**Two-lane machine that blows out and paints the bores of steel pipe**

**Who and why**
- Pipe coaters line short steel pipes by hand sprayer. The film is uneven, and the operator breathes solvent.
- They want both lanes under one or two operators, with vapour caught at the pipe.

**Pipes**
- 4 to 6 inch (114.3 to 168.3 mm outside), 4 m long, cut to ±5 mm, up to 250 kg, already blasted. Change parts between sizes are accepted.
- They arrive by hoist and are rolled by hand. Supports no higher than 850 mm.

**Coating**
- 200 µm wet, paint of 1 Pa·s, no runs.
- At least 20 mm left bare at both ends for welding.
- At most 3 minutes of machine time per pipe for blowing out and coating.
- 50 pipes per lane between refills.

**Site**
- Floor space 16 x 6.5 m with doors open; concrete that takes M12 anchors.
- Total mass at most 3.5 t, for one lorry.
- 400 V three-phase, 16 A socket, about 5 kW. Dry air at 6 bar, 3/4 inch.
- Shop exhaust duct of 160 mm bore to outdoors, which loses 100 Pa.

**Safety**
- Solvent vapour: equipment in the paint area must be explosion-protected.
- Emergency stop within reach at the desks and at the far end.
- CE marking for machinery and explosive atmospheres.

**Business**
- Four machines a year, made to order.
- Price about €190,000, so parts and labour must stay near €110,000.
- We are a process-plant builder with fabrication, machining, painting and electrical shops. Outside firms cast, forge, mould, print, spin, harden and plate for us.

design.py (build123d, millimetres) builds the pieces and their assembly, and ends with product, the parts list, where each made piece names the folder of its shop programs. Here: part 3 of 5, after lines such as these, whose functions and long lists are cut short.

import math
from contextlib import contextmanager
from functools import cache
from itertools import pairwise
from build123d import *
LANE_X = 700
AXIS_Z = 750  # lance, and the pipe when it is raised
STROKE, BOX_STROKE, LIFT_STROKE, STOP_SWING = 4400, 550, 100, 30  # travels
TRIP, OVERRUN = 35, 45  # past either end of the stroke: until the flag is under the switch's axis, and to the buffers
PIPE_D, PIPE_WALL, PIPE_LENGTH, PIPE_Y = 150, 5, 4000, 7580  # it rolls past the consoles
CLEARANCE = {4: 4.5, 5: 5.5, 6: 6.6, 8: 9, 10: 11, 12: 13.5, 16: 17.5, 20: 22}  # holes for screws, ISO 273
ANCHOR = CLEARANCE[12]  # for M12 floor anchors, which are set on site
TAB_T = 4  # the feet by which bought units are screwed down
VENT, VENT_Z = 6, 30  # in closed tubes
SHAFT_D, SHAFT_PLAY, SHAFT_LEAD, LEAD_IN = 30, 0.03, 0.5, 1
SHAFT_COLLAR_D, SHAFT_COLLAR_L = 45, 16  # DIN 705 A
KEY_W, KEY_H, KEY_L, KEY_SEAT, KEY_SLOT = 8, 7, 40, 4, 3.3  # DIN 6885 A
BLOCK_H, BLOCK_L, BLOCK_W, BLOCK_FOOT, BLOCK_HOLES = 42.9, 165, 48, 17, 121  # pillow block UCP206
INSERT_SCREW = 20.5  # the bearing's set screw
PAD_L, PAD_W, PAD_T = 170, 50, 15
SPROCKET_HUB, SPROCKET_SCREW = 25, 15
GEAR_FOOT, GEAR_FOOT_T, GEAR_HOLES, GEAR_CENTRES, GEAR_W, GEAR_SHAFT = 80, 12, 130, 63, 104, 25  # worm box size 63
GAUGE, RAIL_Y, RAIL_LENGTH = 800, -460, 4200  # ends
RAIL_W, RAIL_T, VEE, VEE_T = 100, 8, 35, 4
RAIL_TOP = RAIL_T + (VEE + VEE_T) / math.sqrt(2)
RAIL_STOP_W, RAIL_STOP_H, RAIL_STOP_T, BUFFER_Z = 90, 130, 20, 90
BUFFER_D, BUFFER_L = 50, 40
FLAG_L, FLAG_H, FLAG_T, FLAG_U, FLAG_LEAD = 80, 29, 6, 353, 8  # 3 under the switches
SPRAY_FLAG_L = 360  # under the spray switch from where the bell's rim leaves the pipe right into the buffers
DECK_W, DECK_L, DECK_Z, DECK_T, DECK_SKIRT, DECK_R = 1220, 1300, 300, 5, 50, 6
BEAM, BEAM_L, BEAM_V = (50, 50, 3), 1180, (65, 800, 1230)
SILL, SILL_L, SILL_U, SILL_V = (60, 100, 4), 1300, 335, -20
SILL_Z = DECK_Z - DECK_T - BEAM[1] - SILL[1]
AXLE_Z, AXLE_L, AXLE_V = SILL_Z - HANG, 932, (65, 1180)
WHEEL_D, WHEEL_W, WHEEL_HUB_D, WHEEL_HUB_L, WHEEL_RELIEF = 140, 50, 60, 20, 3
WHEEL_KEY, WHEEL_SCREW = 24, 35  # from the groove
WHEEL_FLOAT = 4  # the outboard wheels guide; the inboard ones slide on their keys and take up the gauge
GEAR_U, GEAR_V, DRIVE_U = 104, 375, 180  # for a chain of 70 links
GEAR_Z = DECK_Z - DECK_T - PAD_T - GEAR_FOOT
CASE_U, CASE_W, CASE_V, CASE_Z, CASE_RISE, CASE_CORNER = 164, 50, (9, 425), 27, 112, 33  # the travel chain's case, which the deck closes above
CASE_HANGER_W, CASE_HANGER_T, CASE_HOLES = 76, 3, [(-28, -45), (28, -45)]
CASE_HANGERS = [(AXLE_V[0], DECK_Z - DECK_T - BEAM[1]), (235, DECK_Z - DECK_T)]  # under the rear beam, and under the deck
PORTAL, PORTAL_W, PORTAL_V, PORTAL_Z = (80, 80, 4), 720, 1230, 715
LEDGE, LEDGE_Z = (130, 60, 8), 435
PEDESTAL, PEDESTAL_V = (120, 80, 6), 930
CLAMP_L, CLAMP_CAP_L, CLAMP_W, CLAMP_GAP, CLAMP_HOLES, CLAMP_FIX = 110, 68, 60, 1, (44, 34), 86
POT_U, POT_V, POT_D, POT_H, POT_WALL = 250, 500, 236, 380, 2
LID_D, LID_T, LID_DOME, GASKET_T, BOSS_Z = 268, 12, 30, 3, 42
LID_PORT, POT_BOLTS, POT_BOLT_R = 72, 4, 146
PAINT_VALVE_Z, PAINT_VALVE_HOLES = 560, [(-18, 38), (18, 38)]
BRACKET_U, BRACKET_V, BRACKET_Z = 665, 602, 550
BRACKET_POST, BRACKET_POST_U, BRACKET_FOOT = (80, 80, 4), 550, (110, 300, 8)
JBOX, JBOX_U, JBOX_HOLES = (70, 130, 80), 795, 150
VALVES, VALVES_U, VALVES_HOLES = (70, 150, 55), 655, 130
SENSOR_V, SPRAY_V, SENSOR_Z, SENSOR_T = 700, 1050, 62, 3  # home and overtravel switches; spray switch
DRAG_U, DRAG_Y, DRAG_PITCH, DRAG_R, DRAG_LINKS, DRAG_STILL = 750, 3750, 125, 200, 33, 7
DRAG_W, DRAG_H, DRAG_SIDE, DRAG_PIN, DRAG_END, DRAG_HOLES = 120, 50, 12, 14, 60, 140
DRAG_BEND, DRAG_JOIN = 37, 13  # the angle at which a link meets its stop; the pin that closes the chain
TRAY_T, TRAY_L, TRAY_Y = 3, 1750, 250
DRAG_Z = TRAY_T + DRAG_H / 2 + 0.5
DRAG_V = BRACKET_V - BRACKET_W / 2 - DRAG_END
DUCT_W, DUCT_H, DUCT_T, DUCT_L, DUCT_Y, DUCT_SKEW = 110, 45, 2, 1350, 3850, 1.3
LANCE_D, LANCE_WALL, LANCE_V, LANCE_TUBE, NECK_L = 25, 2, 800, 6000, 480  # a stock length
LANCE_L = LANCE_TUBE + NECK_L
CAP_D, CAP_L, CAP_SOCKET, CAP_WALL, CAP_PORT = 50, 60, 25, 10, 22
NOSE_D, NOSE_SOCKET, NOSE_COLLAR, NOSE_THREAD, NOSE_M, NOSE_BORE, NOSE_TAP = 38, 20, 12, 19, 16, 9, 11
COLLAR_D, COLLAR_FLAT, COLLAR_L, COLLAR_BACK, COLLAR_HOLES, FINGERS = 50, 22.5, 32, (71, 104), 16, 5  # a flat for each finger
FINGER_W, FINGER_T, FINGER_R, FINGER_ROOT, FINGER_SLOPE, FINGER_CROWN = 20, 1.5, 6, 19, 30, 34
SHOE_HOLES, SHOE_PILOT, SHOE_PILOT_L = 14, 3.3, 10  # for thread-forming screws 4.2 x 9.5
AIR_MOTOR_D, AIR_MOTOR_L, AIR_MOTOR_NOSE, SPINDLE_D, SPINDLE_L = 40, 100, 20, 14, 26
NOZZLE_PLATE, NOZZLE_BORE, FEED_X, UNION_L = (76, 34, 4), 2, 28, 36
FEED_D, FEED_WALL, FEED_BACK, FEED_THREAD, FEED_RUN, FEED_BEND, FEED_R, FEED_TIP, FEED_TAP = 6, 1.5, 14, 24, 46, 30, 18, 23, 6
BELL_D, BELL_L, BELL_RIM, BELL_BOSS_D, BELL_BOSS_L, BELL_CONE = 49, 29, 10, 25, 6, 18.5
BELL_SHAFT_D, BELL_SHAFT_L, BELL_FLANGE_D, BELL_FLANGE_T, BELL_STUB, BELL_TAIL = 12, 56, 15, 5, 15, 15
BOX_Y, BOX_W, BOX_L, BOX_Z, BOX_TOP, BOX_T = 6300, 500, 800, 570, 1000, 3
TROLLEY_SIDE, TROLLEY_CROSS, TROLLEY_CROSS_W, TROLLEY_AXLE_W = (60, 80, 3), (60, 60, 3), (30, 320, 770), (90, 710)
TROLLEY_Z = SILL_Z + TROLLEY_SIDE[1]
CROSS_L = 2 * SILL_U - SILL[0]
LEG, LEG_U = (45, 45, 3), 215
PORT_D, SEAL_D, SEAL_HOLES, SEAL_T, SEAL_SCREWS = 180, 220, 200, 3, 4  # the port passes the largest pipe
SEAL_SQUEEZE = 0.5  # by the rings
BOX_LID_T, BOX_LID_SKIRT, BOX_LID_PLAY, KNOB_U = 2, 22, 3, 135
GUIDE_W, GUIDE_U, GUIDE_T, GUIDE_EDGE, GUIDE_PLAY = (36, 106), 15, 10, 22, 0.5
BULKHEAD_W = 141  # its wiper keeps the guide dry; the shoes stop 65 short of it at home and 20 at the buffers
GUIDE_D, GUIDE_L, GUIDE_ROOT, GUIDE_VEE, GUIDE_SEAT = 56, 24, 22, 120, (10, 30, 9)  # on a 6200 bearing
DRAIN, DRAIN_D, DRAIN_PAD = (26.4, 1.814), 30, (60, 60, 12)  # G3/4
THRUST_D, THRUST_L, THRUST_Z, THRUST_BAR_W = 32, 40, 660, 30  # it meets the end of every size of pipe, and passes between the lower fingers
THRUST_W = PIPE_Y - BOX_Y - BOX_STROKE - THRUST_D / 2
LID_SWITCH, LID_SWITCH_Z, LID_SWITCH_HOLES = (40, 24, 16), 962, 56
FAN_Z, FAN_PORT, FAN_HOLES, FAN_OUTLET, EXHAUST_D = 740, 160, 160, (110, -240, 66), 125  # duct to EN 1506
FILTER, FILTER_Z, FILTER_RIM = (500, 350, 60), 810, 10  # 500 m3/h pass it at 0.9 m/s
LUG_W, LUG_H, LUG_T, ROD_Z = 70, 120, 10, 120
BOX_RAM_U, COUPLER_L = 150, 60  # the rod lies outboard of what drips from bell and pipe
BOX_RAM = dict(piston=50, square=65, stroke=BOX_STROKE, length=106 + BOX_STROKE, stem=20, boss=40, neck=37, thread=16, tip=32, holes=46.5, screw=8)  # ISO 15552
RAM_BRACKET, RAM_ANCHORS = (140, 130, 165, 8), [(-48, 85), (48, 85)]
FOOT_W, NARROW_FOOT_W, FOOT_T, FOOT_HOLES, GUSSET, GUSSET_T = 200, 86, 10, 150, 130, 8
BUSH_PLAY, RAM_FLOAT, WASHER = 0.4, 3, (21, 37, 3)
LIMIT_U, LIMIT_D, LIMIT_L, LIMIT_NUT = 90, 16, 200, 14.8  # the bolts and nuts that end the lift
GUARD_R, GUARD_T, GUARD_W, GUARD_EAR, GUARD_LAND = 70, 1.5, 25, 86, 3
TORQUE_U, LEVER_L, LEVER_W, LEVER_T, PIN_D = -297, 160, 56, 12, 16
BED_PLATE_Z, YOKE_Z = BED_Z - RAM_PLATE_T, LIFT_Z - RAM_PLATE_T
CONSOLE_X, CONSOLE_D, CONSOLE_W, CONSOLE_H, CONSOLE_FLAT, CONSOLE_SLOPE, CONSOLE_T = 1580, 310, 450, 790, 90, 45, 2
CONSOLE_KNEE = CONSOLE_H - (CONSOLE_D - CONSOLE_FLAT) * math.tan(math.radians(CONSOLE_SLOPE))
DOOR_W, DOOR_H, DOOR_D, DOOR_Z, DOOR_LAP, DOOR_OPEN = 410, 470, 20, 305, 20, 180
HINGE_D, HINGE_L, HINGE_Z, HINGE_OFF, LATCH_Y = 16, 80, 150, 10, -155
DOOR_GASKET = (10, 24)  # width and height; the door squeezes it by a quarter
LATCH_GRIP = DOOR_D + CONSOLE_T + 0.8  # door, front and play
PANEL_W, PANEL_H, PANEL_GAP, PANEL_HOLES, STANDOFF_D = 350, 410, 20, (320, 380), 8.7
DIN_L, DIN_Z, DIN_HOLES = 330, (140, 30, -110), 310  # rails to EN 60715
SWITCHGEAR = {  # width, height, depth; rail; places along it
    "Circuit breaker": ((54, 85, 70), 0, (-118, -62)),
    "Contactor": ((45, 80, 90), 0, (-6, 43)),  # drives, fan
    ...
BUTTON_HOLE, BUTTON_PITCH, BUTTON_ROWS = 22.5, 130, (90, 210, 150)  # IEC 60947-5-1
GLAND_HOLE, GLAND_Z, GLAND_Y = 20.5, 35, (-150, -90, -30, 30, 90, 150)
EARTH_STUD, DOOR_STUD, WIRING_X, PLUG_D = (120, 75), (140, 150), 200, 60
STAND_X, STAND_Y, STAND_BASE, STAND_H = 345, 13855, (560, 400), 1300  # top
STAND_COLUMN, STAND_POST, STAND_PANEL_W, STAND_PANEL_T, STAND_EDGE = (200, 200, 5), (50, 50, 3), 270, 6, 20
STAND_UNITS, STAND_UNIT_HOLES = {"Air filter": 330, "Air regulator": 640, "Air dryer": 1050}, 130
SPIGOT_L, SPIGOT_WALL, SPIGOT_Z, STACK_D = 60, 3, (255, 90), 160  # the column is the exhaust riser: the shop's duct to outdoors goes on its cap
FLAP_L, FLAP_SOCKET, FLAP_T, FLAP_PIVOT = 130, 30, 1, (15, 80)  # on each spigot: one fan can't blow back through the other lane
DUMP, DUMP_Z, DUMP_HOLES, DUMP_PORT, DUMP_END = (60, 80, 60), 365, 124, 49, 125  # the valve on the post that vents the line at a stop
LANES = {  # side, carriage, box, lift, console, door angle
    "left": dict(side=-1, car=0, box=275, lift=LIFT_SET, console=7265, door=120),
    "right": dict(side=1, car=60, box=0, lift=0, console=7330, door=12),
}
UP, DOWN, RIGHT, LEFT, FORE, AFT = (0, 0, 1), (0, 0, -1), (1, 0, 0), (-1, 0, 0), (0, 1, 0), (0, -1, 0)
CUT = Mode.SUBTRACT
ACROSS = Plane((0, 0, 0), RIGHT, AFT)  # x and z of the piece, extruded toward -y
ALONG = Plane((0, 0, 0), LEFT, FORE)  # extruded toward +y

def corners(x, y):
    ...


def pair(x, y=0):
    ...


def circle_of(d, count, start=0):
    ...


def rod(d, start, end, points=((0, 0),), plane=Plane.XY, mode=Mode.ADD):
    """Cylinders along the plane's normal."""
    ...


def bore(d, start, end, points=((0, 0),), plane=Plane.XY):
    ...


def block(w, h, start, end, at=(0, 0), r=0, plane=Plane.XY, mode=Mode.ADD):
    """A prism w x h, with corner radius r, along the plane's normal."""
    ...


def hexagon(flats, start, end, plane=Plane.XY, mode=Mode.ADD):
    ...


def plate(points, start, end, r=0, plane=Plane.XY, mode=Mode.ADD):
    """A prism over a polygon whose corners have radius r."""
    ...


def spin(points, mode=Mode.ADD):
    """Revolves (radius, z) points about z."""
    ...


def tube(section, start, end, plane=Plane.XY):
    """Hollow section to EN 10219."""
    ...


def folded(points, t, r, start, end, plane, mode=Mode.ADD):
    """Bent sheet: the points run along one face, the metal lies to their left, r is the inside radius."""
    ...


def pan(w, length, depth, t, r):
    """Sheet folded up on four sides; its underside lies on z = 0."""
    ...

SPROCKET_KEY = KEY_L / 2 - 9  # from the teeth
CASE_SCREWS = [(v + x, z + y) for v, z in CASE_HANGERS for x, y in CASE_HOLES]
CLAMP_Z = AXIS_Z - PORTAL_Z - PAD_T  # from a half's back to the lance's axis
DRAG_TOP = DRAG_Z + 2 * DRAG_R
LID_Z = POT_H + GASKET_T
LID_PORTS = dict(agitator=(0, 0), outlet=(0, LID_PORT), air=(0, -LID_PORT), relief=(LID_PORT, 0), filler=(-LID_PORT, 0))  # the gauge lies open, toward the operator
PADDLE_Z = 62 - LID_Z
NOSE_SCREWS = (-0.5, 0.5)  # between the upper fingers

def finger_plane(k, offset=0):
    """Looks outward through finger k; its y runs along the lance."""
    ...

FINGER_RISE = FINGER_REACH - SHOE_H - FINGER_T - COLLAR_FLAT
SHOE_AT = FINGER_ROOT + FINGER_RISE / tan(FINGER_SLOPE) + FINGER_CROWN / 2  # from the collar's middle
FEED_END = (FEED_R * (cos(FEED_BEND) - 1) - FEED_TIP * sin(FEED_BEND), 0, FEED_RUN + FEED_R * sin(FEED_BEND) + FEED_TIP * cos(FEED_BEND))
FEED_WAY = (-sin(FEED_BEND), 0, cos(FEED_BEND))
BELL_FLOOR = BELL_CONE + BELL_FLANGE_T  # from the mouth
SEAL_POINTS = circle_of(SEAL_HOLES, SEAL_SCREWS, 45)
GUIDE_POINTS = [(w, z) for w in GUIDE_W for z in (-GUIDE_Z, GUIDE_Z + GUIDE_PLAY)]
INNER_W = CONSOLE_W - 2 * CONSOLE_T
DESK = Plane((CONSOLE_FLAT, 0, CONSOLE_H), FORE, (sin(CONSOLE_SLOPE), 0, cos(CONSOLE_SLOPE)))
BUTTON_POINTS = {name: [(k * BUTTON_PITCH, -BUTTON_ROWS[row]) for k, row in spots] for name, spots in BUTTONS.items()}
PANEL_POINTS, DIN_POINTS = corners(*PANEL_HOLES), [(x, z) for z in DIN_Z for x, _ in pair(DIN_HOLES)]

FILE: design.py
@cache
def make_console_front():
    with BuildPart() as front:
        folded([(CONSOLE_D, 0), (CONSOLE_D, CONSOLE_KNEE), (CONSOLE_FLAT, CONSOLE_H), (0, CONSOLE_H)], CONSOLE_T, CONSOLE_T, -INNER_W / 2, INNER_W / 2, ACROSS)
        block(DOOR_W - 2 * DOOR_LAP, DOOR_H - 2 * DOOR_LAP, CONSOLE_D - CONSOLE_T, CONSOLE_D, at=(0, DOOR_Z), r=8, plane=Plane.YZ, mode=CUT)
        bore(GLAND_HOLE, CONSOLE_D - CONSOLE_T, CONSOLE_D, [(GLAND_Y[0], GLAND_Z)], Plane.YZ)
        bore(BUTTON_HOLE, -CONSOLE_T, 0, [p for points in BUTTON_POINTS.values() for p in points], DESK)
    return front.part


@cache
def make_console_door():
    with BuildPart() as door:  # its outside lies on z = 0
        pan(DOOR_W, DOOR_H, DOOR_D, CONSOLE_T, CONSOLE_T)
        bore(GLAND_HOLE, 0, CONSOLE_T, [(LATCH_Y, 0)])
        bore(CLEARANCE[6], 0, CONSOLE_T, [DOOR_STUD])
    return door.part


@cache
def make_door_gasket():
    with BuildPart() as gasket:  # round the console's opening
        (wide, high), w, h = DOOR_GASKET, DOOR_W - 2 * DOOR_LAP, DOOR_H - 2 * DOOR_LAP
        block(w + 2 * wide, h + 2 * wide, 0, high, r=8 + wide)
        block(w, h, 0, high, r=8, mode=CUT)
    return gasket.part


@cache
def make_hinge_pin():
    with BuildPart() as half:
        spin([(0, -HINGE_L / 2), (3, -HINGE_L / 2), (HINGE_D / 2, 8 - HINGE_L / 2), (HINGE_D / 2, 0), (4.95, 0), (4.95, 24), (0, 24)])
        block(HINGE_OFF, 6, 8 - HINGE_L / 2, -1, at=(-HINGE_OFF / 2, 0))
    return half.part


@cache
def make_hinge_socket():
    with BuildPart() as half:
        spin([(0, HINGE_L / 2), (3, HINGE_L / 2), (HINGE_D / 2, HINGE_L / 2 - 8), (HINGE_D / 2, 0), (0, 0)])
        block(6, HINGE_OFF, 1, HINGE_L / 2 - 8, at=(0, -HINGE_OFF / 2))
        bore(10, 0, 26)
    return half.part


@cache
def make_latch_housing():
    with BuildPart() as housing:
        spin([(6.05, -18), (10, -18), (10, 0), (14, 0), (12, 5), (6.05, 5)])
    return housing.part


@cache
def make_latch_spindle():
    with BuildPart() as spindle:
        rod(12, -LATCH_GRIP, 5.1)
        rod(16, 5.1, 9)
        block(8, 36, 9, 22, r=3)
        bore(6, -DOOR_D - 3, -10)
    return spindle.part


@cache
def make_latch_cam():
    with BuildPart() as cam:
        block(18, 52, -3, 0, at=(0, 17), r=6)
        bore(CLEARANCE[6], -3, 0)
    return cam.part


@cache
def make_mounting_panel():
    with BuildPart() as panel:
        block(PANEL_W, PANEL_H, 0, CONSOLE_T, r=5)
        bore(CLEARANCE[6], 0, CONSOLE_T, PANEL_POINTS)
        bore(CLEARANCE[5], 0, CONSOLE_T, DIN_POINTS)
    return panel.part


@cache
def make_standoff():
    with BuildPart() as standoff:
        rod(STANDOFF_D, 0, PANEL_GAP)
        bore(6, 0, PANEL_GAP)
    return standoff.part


@cache
def make_din_rail():
    with BuildPart() as rail:
        half = [(13.5, 0), (13.5, 6.5), (17.5, 6.5), (17.5, 7.5), (12.5, 7.5), (12.5, 1)]
        plate([*half, *[(-y, z) for y, z in half[::-1]]], -DIN_L / 2, DIN_L / 2, plane=Plane.YZ)
        bore(CLEARANCE[5], 0, 1, pair(DIN_HOLES))
    return rail.part


def rail_device(name):
    """A housing that snaps on the rail, with a row of terminals above and below its nose."""
    w, h, depth = SWITCHGEAR[name][0]
    with BuildPart() as device:
        block(w, h, 4, depth - 16, r=1.5)
        block(w, h - 30, depth - 16, depth, r=1.5)
        half = [(17.8, 4), (17, 5.5), (17, 6.5), (17.6, 6.5), (17.6, 7.5)]
        plate([*half, *[(-y, z) for y, z in half[::-1]]], -w, w, plane=Plane.YZ, mode=CUT)
        count = int(w // 15)
        bore(6, depth - 22, depth, [((k + 0.5) * w / count - w / 2, y) for k in range(count) for _, y in pair(0, h - 15)])
    return device.part


@cache
def make_circuit_breaker():
    return rail_device("Circuit breaker")


@cache
def make_contactor():
    return rail_device("Contactor")


@cache
def make_motor_breaker():
    return rail_device("Motor breaker")


@cache
def make_power_supply():
    return rail_device("Power supply")


@cache
def make_controller():
    return rail_device("Controller")


@cache
def make_safety_relay():
    return rail_device("Safety relay")


@cache
def make_terminal_block():
    return rail_device("Terminal block")


@cache
def make_inverter():
    return rail_device("Inverter")


def panel_device(head, grip=None):
    """A 22 mm operator: head is its outline above the desk."""
    with BuildPart() as device:
        spin([(0, -45), (9, -45), (9, -14), (11, -14), (11, 0), *head, (0, head[-1][1])])
        if grip:
            block(*grip, head[-1][1], head[-1][1] + 16, r=3)
    return device.part


@cache
def make_push_button():
    return panel_device([(15, 0), (15, 10), (11, 10), (11, 14)])


@cache
def make_emergency_stop():
    return panel_device([(15, 0), (15, 12), (10, 12), (10, 22), (20, 22), (20, 32), (12, 38)])


@cache
def make_speed_knob():
    return panel_device([(15, 0), (15, 8), (12, 8), (10, 26)])


@cache
def make_isolator():
    return panel_device([(26, 0), (26, 6), (18, 10)], (10, 44))


@cache
def make_key_switch():
    return panel_device([(15, 0), (15, 10), (10, 10), (10, 16)], (7, 20))


@cache
def make_fan_switch():
    return panel_device([(15, 0), (15, 10)], (8, 28))


@cache
def make_cable_gland():
    with BuildPart() as gland:
        rod(20, -10, 0)
        hexagon(24, 0, 5)
        spin([(0, 5), (12, 5), (12, 20), (8, 26), (0, 26)])
        bore(13, -10, 26)
    return gland.part


@cache
def make_blanking_plug():
    with BuildPart() as plug:
        rod(20, -10, 0)
        hexagon(24, 0, 4)
    return plug.part


@cache
def make_mains_plug():
    with BuildPart() as plug:  # IEC 60309; z = 0 is the cable's entry
        r = PLUG_D / 2
        spin([(0, 0), (14, 0), (16, 22), (r - 4, 40), (r, 90), (r, 100), (r - 3, 100), (r - 3, 137), (r - 6, 137), (r - 6, 102), (0, 102)])
        rod(5, 102, 132, circle_of(26, 5))
    return plug.part


# ================================================================ air stand
STAND_POST_X = STAND_EDGE + STAND_POST[0] / 2 - STAND_BASE[0] / 2
STAND_PANEL_X = STAND_POST_X + (STAND_POST[0] + STAND_PANEL_W) / 2
STAND_COLUMN_X = STAND_PANEL_X + (STAND_PANEL_W + STAND_COLUMN[0]) / 2
STAND_ANCHORS = corners(STAND_BASE[0] - 60, STAND_BASE[1] - 60)


@cache
def make_stand_base():
    with BuildPart() as base:
        block(*STAND_BASE, 0, FOOT_T, r=10)
        bore(ANCHOR, 0, FOOT_T, [*STAND_ANCHORS, (STAND_COLUMN_X, 0)])
    return base.part


@cache
def make_stand_column():
    with BuildPart() as column:
        tube(STAND_COLUMN, 0, STAND_H)
        bore(EXHAUST_D - 2 * SPIGOT_WALL, 0, STAND_COLUMN[1], [(0, z) for z in SPIGOT_Z], ACROSS)
    return column.part


@cache
def make_duct_spigot():
    with BuildPart() as spigot:
        rod(EXHAUST_D, 0, SPIGOT_L)
        bore(EXHAUST_D - 2 * SPIGOT_WALL, 0, SPIGOT_L)
        bore(5, -EXHAUST_D, EXHAUST_D, [(0, SPIGOT_L - FLAP_SOCKET / 2)], Plane.YZ)
    return spigot.part


FLAP_BORE, FLAP_OUTSIDE = EXHAUST_D - 2 - 2 * FLAP_T, EXHAUST_D + 0.2 + 2 * FLAP_T


@cache
def make_flap_sleeve():
    with BuildPart() as sleeve:  # z = 0 on the spigot's end, the hose comes from +z, y is up
        r, socket, (y, z) = FLAP_BORE / 2, FLAP_OUTSIDE / 2, FLAP_PIVOT
        for way in (-1, 1):  # the seat lies before the flap below its pivot, and behind it above
            start = z - way * 1.5 * FLAP_T - FLAP_T
            rod(FLAP_BORE, start, start + 2 * FLAP_T)
            block(EXHAUST_D, EXHAUST_D, start, start + 2 * FLAP_T, at=(0, y - way * (EXHAUST_D / 2 - 4)), mode=CUT)
        bore(FLAP_BORE - 10, 0, FLAP_L)
        spin([(socket, -FLAP_SOCKET), (socket, FLAP_T), (r + FLAP_T, FLAP_T), (r + FLAP_T, FLAP_L), (r, FLAP_L), (r, 0), (socket - FLAP_T, 0), (socket - FLAP_T, -FLAP_SOCKET)])
        bore(4.1, -EXHAUST_D, EXHAUST_D, [FLAP_PIVOT], Plane.YZ)
        bore(CLEARANCE[5], -EXHAUST_D, EXHAUST_D, [(0, -FLAP_SOCKET / 2)], Plane.YZ)
    return sleeve.part


@cache
def make_flap():
    with BuildPart() as flap:  # about its pivot; it hangs shut
        rod(FLAP_BORE - 5, -FLAP_T / 2, FLAP_T / 2, [(0, -FLAP_PIVOT[0])])
        rod(4, -EXHAUST_D / 2, EXHAUST_D / 2, plane=Plane.YZ)
    return flap.part


@cache
def make_stand_post():
    with BuildPart() as upright:
        tube(STAND_POST, 0, STAND_H)
        bore(VENT, 0, STAND_POST[1], [(0, VENT_Z)], ALONG)
        bore(5, -STAND_POST[0], 0, [(0, DUMP_Z - FOOT_T + z) for _, z in pair(0, DUMP_HOLES)], Plane.YZ)
    return upright.part


@cache
def make_stand_cap():
    with BuildPart() as cap:
        block(STAND_BASE[0], STAND_COLUMN[1] + 2 * STAND_EDGE, 0, STAND_PANEL_T, r=10)
        bore(STACK_D, 0, STAND_PANEL_T, [(STAND_COLUMN_X, 0)])
        bore(6, 0, STAND_PANEL_T, [(STAND_COLUMN_X + x, y) for x, y in corners(STACK_D - 20, STACK_D - 20)])  # for the duct's flange
    return cap.part


@cache
def make_stand_panel():
    with BuildPart() as panel:  # y = 0 is 40 below its lower edge
        block(STAND_PANEL_W, STAND_H - 80, -STAND_PANEL_T, 0, at=(0, STAND_H / 2), r=2)
        bore(6, -STAND_PANEL_T, 0, [(x, z) for z in STAND_UNITS.values() for x, _ in pair(STAND_UNIT_HOLES)])
    return panel.part


def air_unit(bowl_d, bowl_l, knob=0):
    """Head with 3/4 inch ports and a wall bracket; the bowl hangs toward -y."""
    with BuildPart() as service:
        block(STAND_UNIT_HOLES + 24, 40, 0, TAB_T, r=5)
        block(90, 70, 0, 100, r=8)
        rod(34, -54, 54, [(0, 55)], Plane.YZ)
        rod(bowl_d, 30, bowl_l, [(0, 55)], ACROSS)
        rod(20, bowl_l, bowl_l + 25, [(0, 55)], ACROSS)  # drain
        if knob:
            rod(56, 30, knob, [(0, 55)], ALONG)
        bore(CLEARANCE[6], 0, TAB_T, pair(STAND_UNIT_HOLES))
    return service.part


@cache
def make_air_filter():
    return air_unit(80, 190)


@cache
def make_air_regulator():
    return air_unit(70, 80, 120)


@cache
def make_air_dryer():
    return air_unit(90, 230)


@cache
def make_dump_valve():
    with BuildPart() as valve:  # z away from the post, inlet up (+y), outlet down
        w, h, depth = DUMP
        block(30, DUMP_HOLES + 16, 0, TAB_T, r=5)
        block(w, h, 0, depth, r=6)
        rod(34, -DUMP_PORT, DUMP_PORT, [(0, depth / 2)], ALONG)
        rod(36, -w / 2 - 70, 0, [(0, depth / 2)], Plane.YZ)  # silencer
        rod(24, depth, DUMP_END)
        block(44, 70, DUMP_END - 50, DUMP_END, r=5)  # coil
        bore(CLEARANCE[5], 0, TAB_T, pair(0, DUMP_HOLES))
    return valve.part


# ================================================================ fasteners
def socket_screw(d, length):
    head, key = {5: (8.5, 4), 6: (10, 5), 8: (13, 6), 10: (16, 8), 12: (18, 10)}[d]
    with BuildPart() as screw:
        rod(d, -length, 0)
        rod(head, 0, d)
        hexagon(key, d / 2, d, mode=CUT)
    return screw.part


def set_screw(d, length):
    with BuildPart() as screw:
        rod(d, -length, 0)
        hexagon(d / 2, -d / 2, 0, mode=CUT)
    return screw.part


def nut(d, flats, height):
    with BuildPart() as body:
        hexagon(flats, 0, height)
        bore(d, 0, height)
    return body.part


@cache
def make_screw_m4x8():
    with BuildPart() as screw:
        spin([(0, -8), (2, -8), (2, 0), (3.8, 0), (3.4, 0.9), (1.6, 2.2), (0, 2.2)])
        hexagon(2.5, 0.9, 2.2, mode=CUT)
    return screw.part


@cache
def make_tapping_screw():
    with BuildPart() as screw:
        spin([(0, -9.5), (0.4, -9.5), (2.1, -6.1), (2.1, 0), (4, 0), (4, 2), (2.6, 3.5), (0, 3.5)])
        for w, h in ((4, 1), (1, 4)):
            block(w, h, 1.6, 3.5, mode=CUT)
    return screw.part


@cache
def make_screw_m5x8():
    return socket_screw(5, 8)


@cache
def make_screw_m5x12():
    return socket_screw(5, 12)


@cache
def make_screw_m6x10():
    return socket_screw(6, 10)


@cache
def make_screw_m6x16():
    return socket_screw(6, 16)


@cache
def make_screw_m6x20():
    return socket_screw(6, 20)


@cache
def make_screw_m8x20():
    return socket_screw(8, 20)


@cache
def make_screw_m8x30():
    return socket_screw(8, 30)


@cache
def make_screw_m8x35():
    return socket_screw(8, 35)


@cache
def make_screw_m10x25():
    return socket_screw(10, 25)


@cache
def make_screw_m10x30():
    return socket_screw(10, 30)


@cache
def make_screw_m10x35():
    return socket_screw(10, 35)


@cache
def make_limit_bolt():
    with BuildPart() as bolt:
        rod(LIMIT_D, -LIMIT_L, 0)
        hexagon(24, 0, 10)
    return bolt.part


@cache
def make_screw_m12x35():
    return socket_screw(12, 35)


@cache
def make_flange_screw():
    with BuildPart() as screw:
        spin([(0, -30), (6, -30), (6, 0), (13, 0), (13, 1.8), (8, 4), (0, 4)])
        hexagon(16, 0, 11.5)
    return screw.part


@cache
def make_set_screw_m6x6():
    return set_screw(6, 6)


@cache
def make_set_screw_m6x12():
    return set_screw(6, 12)


@cache
def make_set_screw_m8x10():
    return set_screw(8, 10)


@cache
def make_nut_m5():
    return nut(5, 8, 4.7)


@cache
def make_nut_m6():
    return nut(6, 10, 5.2)

@cache
def make_thin_nut_m6():
    return nut(6, 10, 3)


@cache
def make_nut_m8():
    return nut(8, 13, 6.8)


@cache
def make_nut_m16():
    return nut(LIMIT_D, 24, LIMIT_NUT)


@cache
def make_washer_m20():
    with BuildPart() as washer:
        rod(WASHER[1], 0, WASHER[2])
        bore(WASHER[0], 0, WASHER[2])
    return washer.part


def lock_nut(d, flats, height, overall):
    with BuildPart() as body:
        hexagon(flats, 0, height)
        rod(0.94 * flats, height, overall)  # nylon ring
        bore(d, 0, overall)
    return body.part


@cache
def make_lock_nut_m6():
    return lock_nut(6, 10, 5.2, 7)


@cache
def make_lock_nut_m16():
    return lock_nut(16, 24, 14.8, 19.6)


@cache
def make_thin_nut_m20():
    return nut(20, 30, 10)


@cache
def make_gland_nut():
    return nut(20, 26, 5)


@cache
def make_button_nut():
    return nut(22, 28, 6)


# ================================================================ placing, joining and order
places, bodies, joins, mounted, order = {}, {"frame": []}, [], [], []
joints, stops, couples, loops, drives, carried, cables = [], [], [], [], [], [], []
open_steps = [order]
CLEAR = 1400  # lifts anything clear of the machine


def at(point, z=UP, x=None):
    """A place whose z axis, and x axis if it matters, point as given."""
    x = x or (RIGHT if abs(Vector(z).normalized().X) < 0.9 else UP)
    return Plane(point, Vector(x) - Vector(z).normalized() * Vector(x).dot(Vector(z).normalized()), z).location


def spot(place, x=0, y=0, z=0):
    return [round(v, 4) for v in (place * Pos(x, y, z)).position]


def heading(place, way=UP):
    return [round(b - a, 6) for a, b in zip(place.position, (place * Pos(*way)).position)]


def copy_of(piece, place, body):
    places.setdefault(piece, []).append(place)
    name = f"{piece}-{len(places[piece])}"
    bodies.setdefault(body, []).append(name)
    return name


def join(name, **held):
    for kind, others in held.items():
        joins.extend([name, other, kind] for other in ([others] if isinstance(others, str) else others))


def step(names, way, travel):
    """travel is a length, or a length and the further moves out."""
    first, *further = travel if isinstance(travel, tuple) else (travel,)
    moves = {"path": [[v * first for v in way], *map(list, further)]} if further else {"from": list(way), "travel": first}
    open_steps[-1].append({"put": list(names), **moves})


def put(piece, place, body="frame", way=None, travel=CLEAR, **held):
    """One copy in a step of its own. It comes along its own z unless a way is given; weld=, press= ... name what holds it."""
    name = copy_of(piece, place, body)
    join(name, **held)
    step([name], way or heading(place), travel)
    return name


def put_all(piece, spots, body="frame", way=None, travel=CLEAR, **held):
    """Copies that don't touch each other and come the same way, in one step."""
    names = [copy_of(piece, place, body) for place in spots]
    for name in names:
        join(name, **held)
    step(names, way or heading(spots[0]), travel)
    return names


def screws(piece, place, points, body="frame"):
    return put_all(piece, [place * Pos(x, y) for x, y in points], body, travel=int(piece.rpartition("x")[2]) + 15)


def unit(parts, way, travel=CLEAR):
    """The parts of one bought unit: (piece, place, body) each."""
    names = [copy_of(*part) for part in parts]
    step(names, way, travel)
    return names


@contextmanager
def group(name, way=UP, travel=CLEAR):
    """What is put inside is built aside and goes in as one."""
    open_steps.append([])
    yield
    steps = open_steps.pop()
    open_steps[-1].append({"group": name, "steps": steps})
    step(["@" + name], way, travel)


def joint(name, kind, on, point, axis, **more):
    """A joint, and the body of the same name that it moves."""
    joints.append({"name": name, "type": kind, "on": on, "moves": name, "at": list(point), "axis": list(axis), **more})
    return name


def pillow_block(place, body, shaft_body, way=None, travel=200):
    """Slides a pillow block on its shaft and locks its insert."""
    unit([("Pillow block", place, body), ("Bearing insert", place, shaft_body)], way or heading(place), travel)
    put("Set screw M6x6", place * at((-SHAFT_D / 2 - 6, 0, INSERT_SCREW), LEFT), shaft_body, travel=20)


def bolt_up(blocks, body, travel=45, drop=0):
    """drop: how far the screws stand from the middle of the slots."""
    put_all("Flange screw", [place * at((BLOCK_H - BLOCK_FOOT, y - drop, 0), LEFT) for place in blocks for _, y in pair(0, BLOCK_HOLES)], body, travel=travel)


def key_on(piece, place, body, key, shaft, screw_z, travel, way=None, own_key=False, floats=False):
    """A key, the hub over it and, unless the hub floats, the set screw on the key."""
    if not own_key:
        put("Key", place * Pos(0, 0, key), body, heading(place, RIGHT), 20)
    name = put(piece, place, body, way, travel)
    if not floats:
        put("Set screw M8x10", place * at((shaft / 2 + KEY_H - KEY_SEAT + 10, 0, screw_z), RIGHT), body, travel=25)
    return name


def wheel_set(name, body, x, y, side, driven=False):
    """An axle with its bearings and wheels, bolted under a frame. Gives the outboard wheel and the sprocket."""
    middle = at((x, y, AXLE_Z), (side, 0, 0), UP)
    ends = [at((x, y, AXLE_Z), (way, 0, 0), UP) for way in (-side, side)]
    blocks = [end * Pos(0, 0, SILL_U) for end in ends]
    with group(name, DOWN, 300):
        put("Drive axle" if driven else "Axle", middle, name)
        sprocket = driven and key_on("Shaft sprocket", middle * Pos(0, 0, DRIVE_U), name, SPROCKET_KEY, SHAFT_D, SPROCKET_SCREW, 350)
        for end, place in zip(ends, blocks):
            pillow_block(place, body, name)
            wheel = key_on("Wheel", end * Pos(0, 0, GAUGE / 2), name, WHEEL_KEY, SHAFT_D, WHEEL_SCREW, 120, floats=end is ends[0])
            collar = end * Pos(0, 0, (GAUGE + WHEEL_W) / 2 + WHEEL_HUB_L + WHEEL_FLOAT)
            put("Shaft collar", collar, name, travel=30)
            put("Set screw M8x10", collar * at((SHAFT_D / 2 + 10, 0, SHAFT_COLLAR_L / 2), RIGHT), name, travel=25)
    bolt_up(blocks, body)
    joint(name, "hinge", body, (x, y, AXLE_Z), LEFT)
    return wheel, sprocket


def roll_on(axle, body, wheel, rail):
    couples.append({"follows": axle, "drive": body, "between": [wheel, rail], "friction": True})


def lay_chain(piece, place, body):
    chain = copy_of(piece, place, body)
    open_steps[-1].append({"put": [chain], "in_place": "opened"})
    return chain


def lock_in(piece, nut_piece, place, points, rise, out):
    """Devices through holes in a console; their lock nuts come in by the door."""
    put_all(piece, [place * Pos(x, y) for x, y in points], travel=70)
    put_all(nut_piece, [place * at((x, y, -CONSOLE_T), DOWN) for x, y in points], travel=(50, (0, 0, rise), out))


# ================================================================ track and drag chain
def lay_track(lane, side, **_):
    """Gives the vees of the outboard rail."""
    reach, clear = TRIP + FLAG_L / 2 - FLAG_LEAD, WHEEL_D / 2 + OVERRUN + BUFFER_L  # a flag stays under its switch right into the buffers
    leaves = SPRAY_V + PIPE_Y + PIPE_LENGTH - LANCE_V - RIM_AT  # where the spray switch is when the bell's rim leaves the pipe
    flags = {  # home and spray inboard, overtravel outboard
        -1: [("Switch flag", SENSOR_V), ("Spray flag", leaves + SPRAY_FLAG_L / 2 - FLAG_LEAD)],
        1: [("Switch flag", SENSOR_V - reach), ("Switch flag", SENSOR_V + STROKE + reach)],
    }
    for out in (-1, 1):
        x, vees = side * (LANE_X + out * GAUGE / 2), []
        stops = [at((x, AXLE_V[0] - clear, RAIL_T), AFT), at((x, AXLE_V[1] + STROKE + clear, RAIL_T), FORE, LEFT)]
        for y, stop in zip((RAIL_Y, RAIL_Y + RAIL_LENGTH), stops):
            with group(f"rail {len(places.get('Rail flat', [])) + 1}"):
                flat = put("Rail flat", Pos(x, y))
                vees.append(put("Rail vee", at((x, y, RAIL_TOP), FORE, (1, 0, -1)), way=UP, weld=flat))
                put("Rail stop", stop, way=UP, weld=flat)
                for piece, v in flags[out]:
                    if y < v < y + RAIL_LENGTH:
                        put(piece, Pos(side * (LANE_X + out * FLAG_U), v, RAIL_T), weld=flat)
            mounted.append(flat)
        for stop in stops:
            put("Buffer", stop * at((0, BUFFER_Z - RAIL_T, 0), DOWN), travel=60)
    return vees


DUCT = Pos(LANE_X + DRAG_U, DUCT_Y) * Rot(0, 0, DUCT_SKEW)


def drag_pins(end):
    """(y, z) of every pin of a drag chain whose last pin is at y = end."""
    def point(s, loop):
        s -= DRAG_Y - loop
        turn = min(max(s / DRAG_R, 0), math.pi)
        return loop - DRAG_R * math.sin(turn) + max(-s, s - math.pi * DRAG_R, 0), DRAG_Z + DRAG_R * (1 - math.cos(turn))

    loop = end
    for _ in range(12):
        s, pins = 0, [(DRAG_Y, DRAG_Z)]
        for _ in range(DRAG_LINKS):
            for _ in range(6):
                s += DRAG_PITCH - math.dist(point(s, loop), pins[-1])
            pins.append(point(s, loop))
        loop += (end - pins[-1][0]) / 2
    return pins


def drag_bends(end):
    """The bend at every pin, from the fixed end to the carriage."""
    slopes = [math.degrees(math.atan2(abs(b[1] - a[1]), a[0] - b[0])) for a, b in pairwise(drag_pins(end))]
    return [b - a for a, b in pairwise([0, *slopes, 180])]


def lay_drag_chain(lane, side, car, **_):
    """Some links hinge on from the floor, the others from the carriage; one pin closes the chain."""
    x, carriage, pins, bends = side * (LANE_X + DRAG_U), f"{lane} carriage", drag_pins(car + DRAG_V), drag_bends(car + DRAG_V)
    mounted.extend(put("Chain tray", Pos(x, TRAY_Y + k * TRAY_L), way=(side, 0, 0)) for k in range(2))  # bonded to the floor
    carriers = ["frame"] * DRAG_STILL + [f"{lane} pin {k + (k >= DRAG_JOIN)}" for k in range(DRAG_STILL, DRAG_LINKS)] + [carriage]
    for k in (*range(DRAG_STILL, DRAG_JOIN), *range(DRAG_LINKS, DRAG_JOIN, -1)):
        play = dict(slack=True) if k == DRAG_STILL else dict(range=[-bends[k] - 1, DRAG_BEND - bends[k]], limp=True)
        joint(f"{lane} pin {k}", "hinge", carriers[k - 1 if k < DRAG_JOIN else k], (x, *pins[k]), LEFT if k < DRAG_JOIN else RIGHT, **play)
    loops.append({"between": carriers[DRAG_JOIN - 1 : DRAG_JOIN + 1], "at": [x, *pins[DRAG_JOIN]], "axis": list(RIGHT)})
    links = [("Drag outer link" if k % 2 else "Drag inner link", at((x, *a), (0, a[1] - b[1], b[0] - a[0]), RIGHT), carriers[k]) for k, (a, b) in enumerate(pairwise(pins))]
    foot, *_ = unit([("Drag chain foot", Pos(x, DRAG_Y, DRAG_Z) * Rot(0, 0, 180), "frame"), *links, ("Drag chain head", Pos(x, *pins[-1]), carriage)], (side, 0, 0), 400)
    mounted.append(foot)
    screws("Screw M6x10", at((x, pins[-1][0] + DRAG_END - TAB_T, DRAG_TOP), AFT), pair(DRAG_HOLES), carriage)
    return [(body, place * Pos(0, DRAG_PITCH / 2)) for _, place, body in links]


# ================================================================ carriage
def build_carriage(lane, side, car, vees, **_):
    body, x = f"{lane} carriage", side * LANE_X
    here, turned = Pos(x, car), Rot(0, 0, 90 - 90 * side)
    under, switches = DECK_Z - DECK_T, [(-1, SENSOR_V), (1, SENSOR_V), (-side, SPRAY_V)]
    joint(body, "slide", "frame", (x, car, AXLE_Z), FORE, range=[-car, STROKE - car], lifts_off=True)

    def in_case(start, t):
        """A layer of the chain case, so far outboard of its inner face."""
        return here * at((side * (CASE_U + start + t / 2) - t / 2, 0, 0), RIGHT, FORE)

    with group(body):
        with group(f"{lane} carriage frame"):
            deck = put("Deck", here * at((0, DECK_L / 2, DECK_Z), DOWN, LEFT), body)
            beams = put_all("Deck beam", [here * Pos(0, v, under - BEAM[1] / 2) for v in BEAM_V], body, DOWN, weld=deck)
            put("Gearmotor plate", here * Pos(0, GEAR_V, under - PAD_T) * turned, body, DOWN, weld=deck)
            for start, k, holder in ((0, 0, beams[0]), (CASE_W - CASE_HANGER_T, 0, beams[0]), (0, 1, deck)):
                put("Case hanger", in_case(GUARD_T + start, CASE_HANGER_T) * Pos(*CASE_HANGERS[k]), body, DOWN, weld=holder)
            for u, _ in pair(2 * SILL_U):
                sill = put("Sill", here * Pos(u, SILL_V, SILL_Z + SILL[1] / 2), body, DOWN, weld=beams)
                put_all("Bearing pad", [here * Pos(u, v, SILL_Z - PAD_T) for v in AXLE_V], body, DOWN, weld=sill)
                brackets = [here * Pos(math.copysign(CROSS_L / 2, u), v, SENSOR_Z) * Rot(0, 0, 180 * (u < 0)) for way, v in switches if way * u > 0]
                put_all("Sensor bracket", brackets, body, DOWN, weld=sill)
            legs = put_all("Portal leg", [here * Pos(u, PORTAL_V, DECK_Z) * Rot(0, 0, 180 * (u > 0)) for u, _ in pair(PORTAL_W - PORTAL[0])], body, weld=deck)
            put("Portal ledge", here * Pos(side * (PORTAL[0] + (LEDGE[0] - PORTAL_W) / 2), PORTAL_V, LEDGE_Z), body, AFT, 100, weld=legs[side < 0])
            portal = put("Portal beam", here * Pos(0, PORTAL_V, PORTAL_Z - PORTAL[1] / 2), body, weld=legs)
            pedestal = put("Pedestal", here * Pos(0, PEDESTAL_V, DECK_Z), body, weld=deck)
            for v, holder in ((PORTAL_V, portal), (PEDESTAL_V, pedestal)):
                put("Clamp pad", here * Pos(0, v, PORTAL_Z), body, weld=holder)
            put_all("Pot ring", [here * Pos(u, POT_V, DECK_Z) for u, _ in pair(2 * POT_U)], body, weld=deck)
            foot = put("Bracket foot", here * Pos(side * BRACKET_POST_U, BRACKET_V, DECK_Z), body, weld=deck)
            post = put("Bracket post", here * Pos(side * BRACKET_POST_U, BRACKET_V, DECK_Z + BRACKET_FOOT[2]), body, weld=foot)
            put("Chain bracket", here * Pos(side * BRACKET_U, BRACKET_V, BRACKET_Z) * turned, body, weld=post)
        rear, front, output = f"{lane} rear axle", f"{lane} front axle", f"{lane} travel output"
        wheel, sprocket = wheel_set(rear, body, x, car + AXLE_V[0], side, driven=True)
        idler, _ = wheel_set(front, body, x, car + AXLE_V[1], side)
        gear = here * Pos(side * GEAR_U, GEAR_V, GEAR_Z)
        with group(f"{lane} travel drive", DOWN, 400):
            motor = unit([("Travel gearmotor", gear * at((0, 0, 0), LEFT, UP), body), ("Travel output", gear * at((0, 0, 0), (side, 0, 0), UP), output)], UP)
            pinion = key_on("Motor sprocket", gear * at((side * (DRIVE_U - GEAR_U), 0, 0), (side, 0, 0), UP), output, 0, GEAR_SHAFT, SPROCKET_SCREW, 60, own_key=True)
        screws("Screw M10x25", gear * at((0, 0, GEAR_FOOT - GEAR_FOOT_T), DOWN), corners(GEAR_HOLES, GEAR_HOLES), body)
        chain = lay_chain("Travel chain", here * at((side * DRIVE_U, AXLE_V[0], AXLE_Z), LEFT, UP), body)
        with group(f"{lane} chain case", DOWN, 300):
            wall = put("Case side", in_case(0, GUARD_T), body)
            band = put("Case band", in_case(GUARD_T, CASE_W), body, (side, 0, 0), 60, weld=wall)
            put("Case cover", in_case(GUARD_T + CASE_W, GUARD_T), body, (side, 0, 0), 60, weld=band)
        put_all("Screw M5x8", [here * at((side * CASE_U, v, z), (-side, 0, 0)) for v, z in CASE_SCREWS], body, travel=25)
        for way, v in switches:
            put("Proximity switch", here * Pos(way * FLAG_U, v, SENSOR_Z + SENSOR_T), body, travel=(35, (way * FLAG_U, 0, 0)))
    joint(output, "hinge", body, spot(gear), LEFT)
    roll_on(rear, body, wheel, vees[0])
    roll_on(front, body, idler, vees[0])
    couples.append({"follows": output, "drive": rear, "between": [pinion, sprocket], "belt": chain})
    # 0.75 kW, 1750 rpm, 25:1 worm at 76%, chain 15:21, wheels rolling on 60 mm. The wheels grip to about 350 N, and travel takes 150
    drives.append({"joint": body, "by": motor, "rated": 1700, "peak": 2550, "speed": 310, "brake": True})


def fit_pot(lane, k, place):
    """A pressure pot with all that comes on its lid."""
    body, paddle, lid = f"{lane} carriage", f"{lane} agitator {k}", place * Pos(0, 0, LID_Z)
    port = {name: lid * Pos(x, y) for name, (x, y) in LID_PORTS.items()}
    put("Pot shell", place, body, rests=f"Deck-{list(LANES).index(lane) + 1}")  # on bare metal, which earths it
    put("Pot gasket", place * Pos(0, 0, POT_H), body)
    with group(f"{lane} pot lid {k}"):
        put("Pot lid", lid, body)
        put("Dip tube", port["outlet"], body, travel=450)
        put("Relief valve", port["relief"] * Pos(0, 0, BOSS_Z), body, travel=100)
        put("Pot regulator", port["air"] * Pos(0, 0, BOSS_Z), body, travel=100)
        put("Gauge", port["air"] * Pos(0, 0, BOSS_Z + 58), body, travel=100)
        motor, rotor = unit([("Agitator motor", lid, body), ("Agitator shaft", lid, paddle)], UP, 500)
        put("Agitator paddle", lid * Pos(0, 0, PADDLE_Z), paddle, DOWN, 60)
        put("Set screw M6x6", lid * at((-13, 0, PADDLE_Z), LEFT), paddle, travel=20)
    put_all("Wing nut", [lid * Rot(0, 0, 45 + n * 360 / POT_BOLTS) * Pos(POT_BOLT_R, 0, LID_T) * Rot(0, 0, 90) for n in range(POT_BOLTS)], body, travel=40)
    joint(paddle, "hinge", body, spot(lid), UP)
    drives.append({"joint": paddle, "by": [motor, rotor], "rated": 6, "peak": 9, "speed": 360})


def paint_valve_place(here, way):
    return here * at((way * PEDESTAL[0] / 2, PEDESTAL_V, PAINT_VALVE_Z), (way, 0, 0), (0, way, 0))


def equip_carriage(lane, side, car, **_):
    body, here = f"{lane} carriage", Pos(side * LANE_X, car)
    for way in (-1, 1):
        put("Paint valve", paint_valve_place(here, way), body, travel=60)
        screws("Screw M6x10", paint_valve_place(here, way) * Pos(0, 0, TAB_T), PAINT_VALVE_HOLES, body)
    junction, valves = (here * Pos(side * u, BRACKET_V, BRACKET_Z) for u in (JBOX_U, VALVES_U))
    put("Junction box", junction, body)
    screws("Screw M5x8", junction * Pos(0, 0, 3), pair(0, JBOX_HOLES), body)
    put("Carriage valves", valves * Rot(0, 0, 90 - 90 * side), body)
    screws("Screw M5x12", valves * Pos(0, 0, 6), pair(0, VALVES_HOLES), body)
    for k, (u, _) in enumerate(pair(2 * POT_U), 1):
        fit_pot(lane, k, here * Pos(u, POT_V, DECK_Z))


# ================================================================ lance
def lance_place(side, car):
    return at((side * LANE_X, car + LANCE_V, AXIS_Z), FORE, LEFT)  # y up


MOTOR_AT = LANCE_L + NOSE_COLLAR
PLATE_AT = MOTOR_AT + AIR_MOTOR_L
RIM_AT = PLATE_AT + SPINDLE_L + BELL_SHAFT_L - BELL_FLOOR


def fit_lance(lane, side, car, **_):
    body, spinner, lance = f"{lane} carriage", f"{lane} spin head", lance_place(side, car)
    clamps = [Pos(side * LANE_X, car + v, AXIS_Z) for v in (PEDESTAL_V, PORTAL_V)]
    lower = put_all("Clamp base", [c * Pos(0, 0, -CLAMP_Z) for c in clamps], body)
    for c in clamps:
        screws("Screw M8x30", c * Pos(0, 0, -CLAMP_GAP / 2), pair(CLAMP_FIX), body)
    with group(f"{lane} lance", AFT, LANCE_L + 200):
        pipe = put("Lance", lance, body)
        put("Lance neck", lance * Pos(0, 0, LANCE_TUBE), body, travel=40, weld=pipe)  # TIG, ground flush
    upper = put_all("Clamp cap", [c * at((0, 0, CLAMP_Z), DOWN) for c in clamps], body, UP)
    join(pipe, clamp=lower + upper)
    for c in clamps:
        screws("Screw M8x35", c * Pos(0, 0, CLAMP_Z), corners(*CLAMP_HOLES), body)
    cap = lance * Pos(0, 0, CAP_SOCKET - CAP_L)
    put("Lance cap", cap, body, AFT, 40)
    put("Set screw M6x12", cap * at((0, LANCE_D / 2 + 12, CAP_L - CAP_SOCKET / 2), FORE), body, travel=25)
    put("Air fitting", cap * at((0, CAP_D / 2, CAP_PORT), FORE), body, travel=25)
    for back, turn in zip(COLLAR_BACK[::-1], (180, 0)):
        collar = lance * Pos(0, 0, LANCE_L - back) * Rot(0, turn, 0)
        with group(f"{lane} centraliser {back}", FORE, back + 170):
            put("Finger collar", collar, body)
            for k in range(FINGERS):
                seat = collar * finger_plane(k).location * Pos(0, 0, COLLAR_FLAT)
                crown = seat * Pos(0, SHOE_AT, FINGER_RISE)
                with group(f"{lane} finger {back} {k + 1}", heading(seat), 40):
                    put("Finger", seat, body)
                    put("Finger shoe", crown * Pos(0, 0, FINGER_T) * Rot(0, 0, turn), body, travel=30)
                    put_all("Tapping screw", [crown * at((0, y, 0), DOWN) for _, y in pair(0, SHOE_HOLES)], body, travel=25)
                screws("Screw M4x8", seat * Pos(0, 0, FINGER_T), pair(0, COLLAR_HOLES), body)
        put("Set screw M6x12", collar * finger_plane(0, 0.5).location * Pos(0, 0, LANCE_D / 2 + 12), body, travel=25)
    end, motor, carrier = (lance * Pos(0, 0, z) for z in (LANCE_L, MOTOR_AT, PLATE_AT))
    with group(f"{lane} nose", FORE, 60):  # the air line is drawn out of the lance and pushed into the fitting first
        put("Lance nose", end, body)
        put("Air fitting", end * at((0, 0, 0), DOWN), body, travel=40)
    for between in NOSE_SCREWS:
        put("Set screw M6x6", end * finger_plane(0, between).location * Pos(0, -NOSE_SOCKET / 2, LANCE_D / 2 + 6), body, travel=15)
    with group(f"{lane} head", FORE, 40):
        parts = unit([("Air motor", motor, body), ("Air motor spindle", motor, spinner)], UP)
        put("Nozzle plate", carrier, body, travel=60)
        put("Thin nut M20", carrier * Pos(0, 0, NOZZLE_PLATE[2]), body, travel=40)
        for turn in (0, 180):
            hole = carrier * Rot(0, 0, turn) * Pos(FEED_X, 0)
            with group(f"{lane} feed {turn}", FORE, 40):
                put("Feed tube", hole * Pos(0, 0, -FEED_BACK), body)
                put("Thin nut M6", hole * Pos(0, 0, NOZZLE_PLATE[2]), body, AFT, 30)
                put("Nozzle", hole * Pos(0, 0, -FEED_BACK) * at(FEED_END, FEED_WAY), body, travel=15)
            put("Thin nut M6", hole * at((0, 0, 0), DOWN), body, travel=20)
            put("Paint fitting", hole * Pos(0, 0, -FEED_BACK), body, AFT, 20)
        shaft = carrier * Pos(0, 0, SPINDLE_L)
        put("Bell shaft", shaft, spinner, travel=100)
        put("Bell", shaft * Pos(0, 0, BELL_SHAFT_L - BELL_FLOOR), spinner, travel=60)
        put("Lock nut M6", shaft * Pos(0, 0, BELL_SHAFT_L - BELL_FLOOR + BELL_L), spinner, travel=25)
    joint(spinner, "hinge", body, spot(motor), FORE)
    drives.append({"joint": spinner, "by": parts, "rated": 0.12, "peak": 0.3, "speed": 16500 * 6})  # 0.35 kW at 6 bar; at full flow its 8 m line leaves it about 4


# ================================================================ catch box
BOX_RAM_Y = BOX_Y + BOX_L + LUG_T + COUPLER_L + BOX_STROKE + BOX_RAM["neck"]


def fan_place(side, box):
    return at((side * (LANE_X - BOX_W / 2), BOX_Y + box + BOX_L / 2, FAN_Z), (-side, 0, 0), (0, -side, 0))


def fit_box_cylinder(lane, side, box, **_):
    body, x = f"{lane} box", side * (LANE_X + BOX_RAM_U)
    ram = at((x, BOX_RAM_Y, ROD_Z), AFT, UP)
    mounted.append(put("Cylinder bracket", Pos(x, BOX_RAM_Y)))
    parts = unit([("Box cylinder", ram, "frame"), ("Box cylinder rod", ram * Pos(0, 0, BOX_STROKE - box), body)], FORE, 80 + BOX_STROKE - box)
    screws("Screw M8x20", ram * Pos(0, 0, RAM_BRACKET[3]), corners(BOX_RAM["holes"], BOX_RAM["holes"]))
    put("Rod coupler", ram * Pos(0, 0, BOX_STROKE - box + BOX_RAM["neck"]), body, travel=50)
    joint(body, "slide", "frame", (x, BOX_Y + box, AXLE_Z), FORE, range=[-box, BOX_STROKE - box], lifts_off=True)
    drives.append({"joint": body, "by": parts, "rated": 990, "peak": 1170, "speed": 100})  # bore 50 at 6 bar


def build_box(lane, side, box, vees, **_):
    body, x = f"{lane} box", side * LANE_X
    here, turned = Pos(x, BOX_Y + box), Rot(0, 0, 90 - 90 * side)
    ports = [here * at((0, 0, AXIS_Z), AFT, RIGHT), here * at((0, BOX_L, AXIS_Z), FORE, LEFT)]
    bulkhead, thrust = here * at((0, BULKHEAD_W, AXIS_Z), FORE, LEFT), here * Pos(0, THRUST_W, THRUST_Z)
    drain = here * at((0, BOX_L / 2, BOX_Z), DOWN, (side, 0, 0))
    with group(body, AFT, (50, (0, 0, CLEAR))):
        with group(f"{lane} box frame"):
            sides = put_all("Trolley side", [here * Pos(u, 0, SILL_Z + TROLLEY_SIDE[1] / 2) for u, _ in pair(2 * SILL_U)], body)
            cross = put_all("Trolley cross", [here * Pos(0, w, TROLLEY_Z - TROLLEY_CROSS[1] / 2) for w in TROLLEY_CROSS_W], body, weld=sides)
            for (u, _), holder in zip(pair(2 * SILL_U), sides):
                put_all("Bearing pad", [here * Pos(u, w, SILL_Z - PAD_T) for w in TROLLEY_AXLE_W], body, DOWN, weld=holder)
            put("Rod lug", here * at((side * BOX_RAM_U, BOX_L, ROD_Z), FORE, LEFT), body, weld=cross[-1])
            legs = [name for k in (0, -1) for name in put_all("Box leg", [here * Pos(u, TROLLEY_CROSS_W[k], TROLLEY_Z) for u, _ in pair(2 * LEG_U)], body, weld=cross[k])]
            shell = put("Box shell", here * Pos(0, BOX_L / 2, BOX_Z) * turned, body, weld=legs)
            put("Guide plate", here * at((GUIDE_U, 0, AXIS_Z), RIGHT, FORE), body, UP, weld=shell)
            walls = [put("Bulkhead", bulkhead, body, UP, weld=shell), put("Box wall", ports[1], body, weld=shell)]
            put("Box wall", ports[0], body, weld=shell)
            put("Drip tray", here * Pos(0, BOX_L / 2, BOX_Z + BOX_T), body, weld=[shell, *walls])
            put("Drain pad", drain, body, travel=100, weld=shell)
            put("Thrust bar", thrust, body, weld=shell)
        for k, w in enumerate(TROLLEY_AXLE_W, 1):
            wheel, _ = wheel_set(f"{lane} box axle {k}", body, x, BOX_Y + box + w, side)
            roll_on(f"{lane} box axle {k}", body, wheel, vees[1])
        for k, (w, z) in enumerate(GUIDE_POINTS, 1):
            roller, middle = f"{lane} guide roller {k}", here * at((0, w, AXIS_Z + z), RIGHT)
            seat = middle * Pos(0, 0, -GUIDE_SEAT[2] / 2)
            with group(roller, LEFT, 100):
                wheel = put("Guide roller", middle * Rot(180, 0, 0), roller)  # captive between its shoulder and the guide plate
                outer, _ = unit([("Guide bearing outer", seat, roller), ("Guide bearing inner", seat, body)], LEFT, 40)
                join(outer, press=wheel)
                put("Guide spacer", middle * Pos(0, 0, GUIDE_SEAT[2] / 2), body, travel=40)
            screws("Screw M10x30", seat * at((0, 0, 0), DOWN), [(0, 0)], body)
            joint(roller, "hinge", body, spot(middle), RIGHT)
        for port, rubber in zip([*ports, bulkhead], ("Lance wiper", "Pipe seal", "Lance wiper")):
            put(rubber, port, body, travel=40)
            ring = port * Pos(0, 0, SEAL_T - SEAL_SQUEEZE)
            put("Seal ring", ring, body, travel=40)
            screws("Screw M6x16", ring * Pos(0, 0, SEAL_T), SEAL_POINTS, body)
            put_all("Lock nut M6", [port * at((*point, -BOX_T), DOWN) for point in SEAL_POINTS], body, travel=15)
        put("Drain valve", drain * Pos(0, 0, DRAIN_PAD[2]), body, travel=30)
        unit([("Thrust stud", thrust, body), ("Thrust roller", thrust, joint(f"{lane} thrust roller", "hinge", body, spot(thrust), UP))], UP, 400)
        fan = fan_place(side, box)
        put("Exhaust fan", fan, body, travel=100)
        screws("Screw M6x16", fan * at((0, 0, -BOX_T), DOWN), corners(FAN_HOLES, FAN_HOLES), body)
        switch = fan * Pos(0, LID_SWITCH_Z - FAN_Z)
        put("Lid switch", switch, body, travel=40)
        screws("Screw M5x8", switch * Pos(0, 0, TAB_T), pair(LID_SWITCH_HOLES), body)
        put("Filter", fan * at((0, FILTER_Z - FAN_Z, -BOX_T), DOWN), body, travel=(20, (0, 0, 400)), magnet=shell)
    put("Lock nut M16", here * at((side * BOX_RAM_U, BOX_L, ROD_Z), AFT), body, travel=30)
    return shell


def close_box(lane, side, box, shell, **_):
    body, lid = f"{lane} box", at((side * LANE_X, BOX_Y + box + BOX_L / 2, BOX_TOP), DOWN, (side, 0, 0))
    with group(f"{lane} lid"):
        put("Box lid", lid, body, UP, rests=shell)
        put("Lid knob", lid * at((KNOB_U, 0, 0), DOWN), body, travel=30)
        put("Nut M8", lid * Pos(KNOB_U, 0, BOX_LID_T), body, travel=25)


# ================================================================ lift and rotator
def lift_ram_place(x, y):
    return at((x, y, BED_PLATE_Z), UP, FORE)


def lever_angle(lift):
    return math.degrees(math.asin((lift - LIFT_STROKE / 2) / LEVER_L))
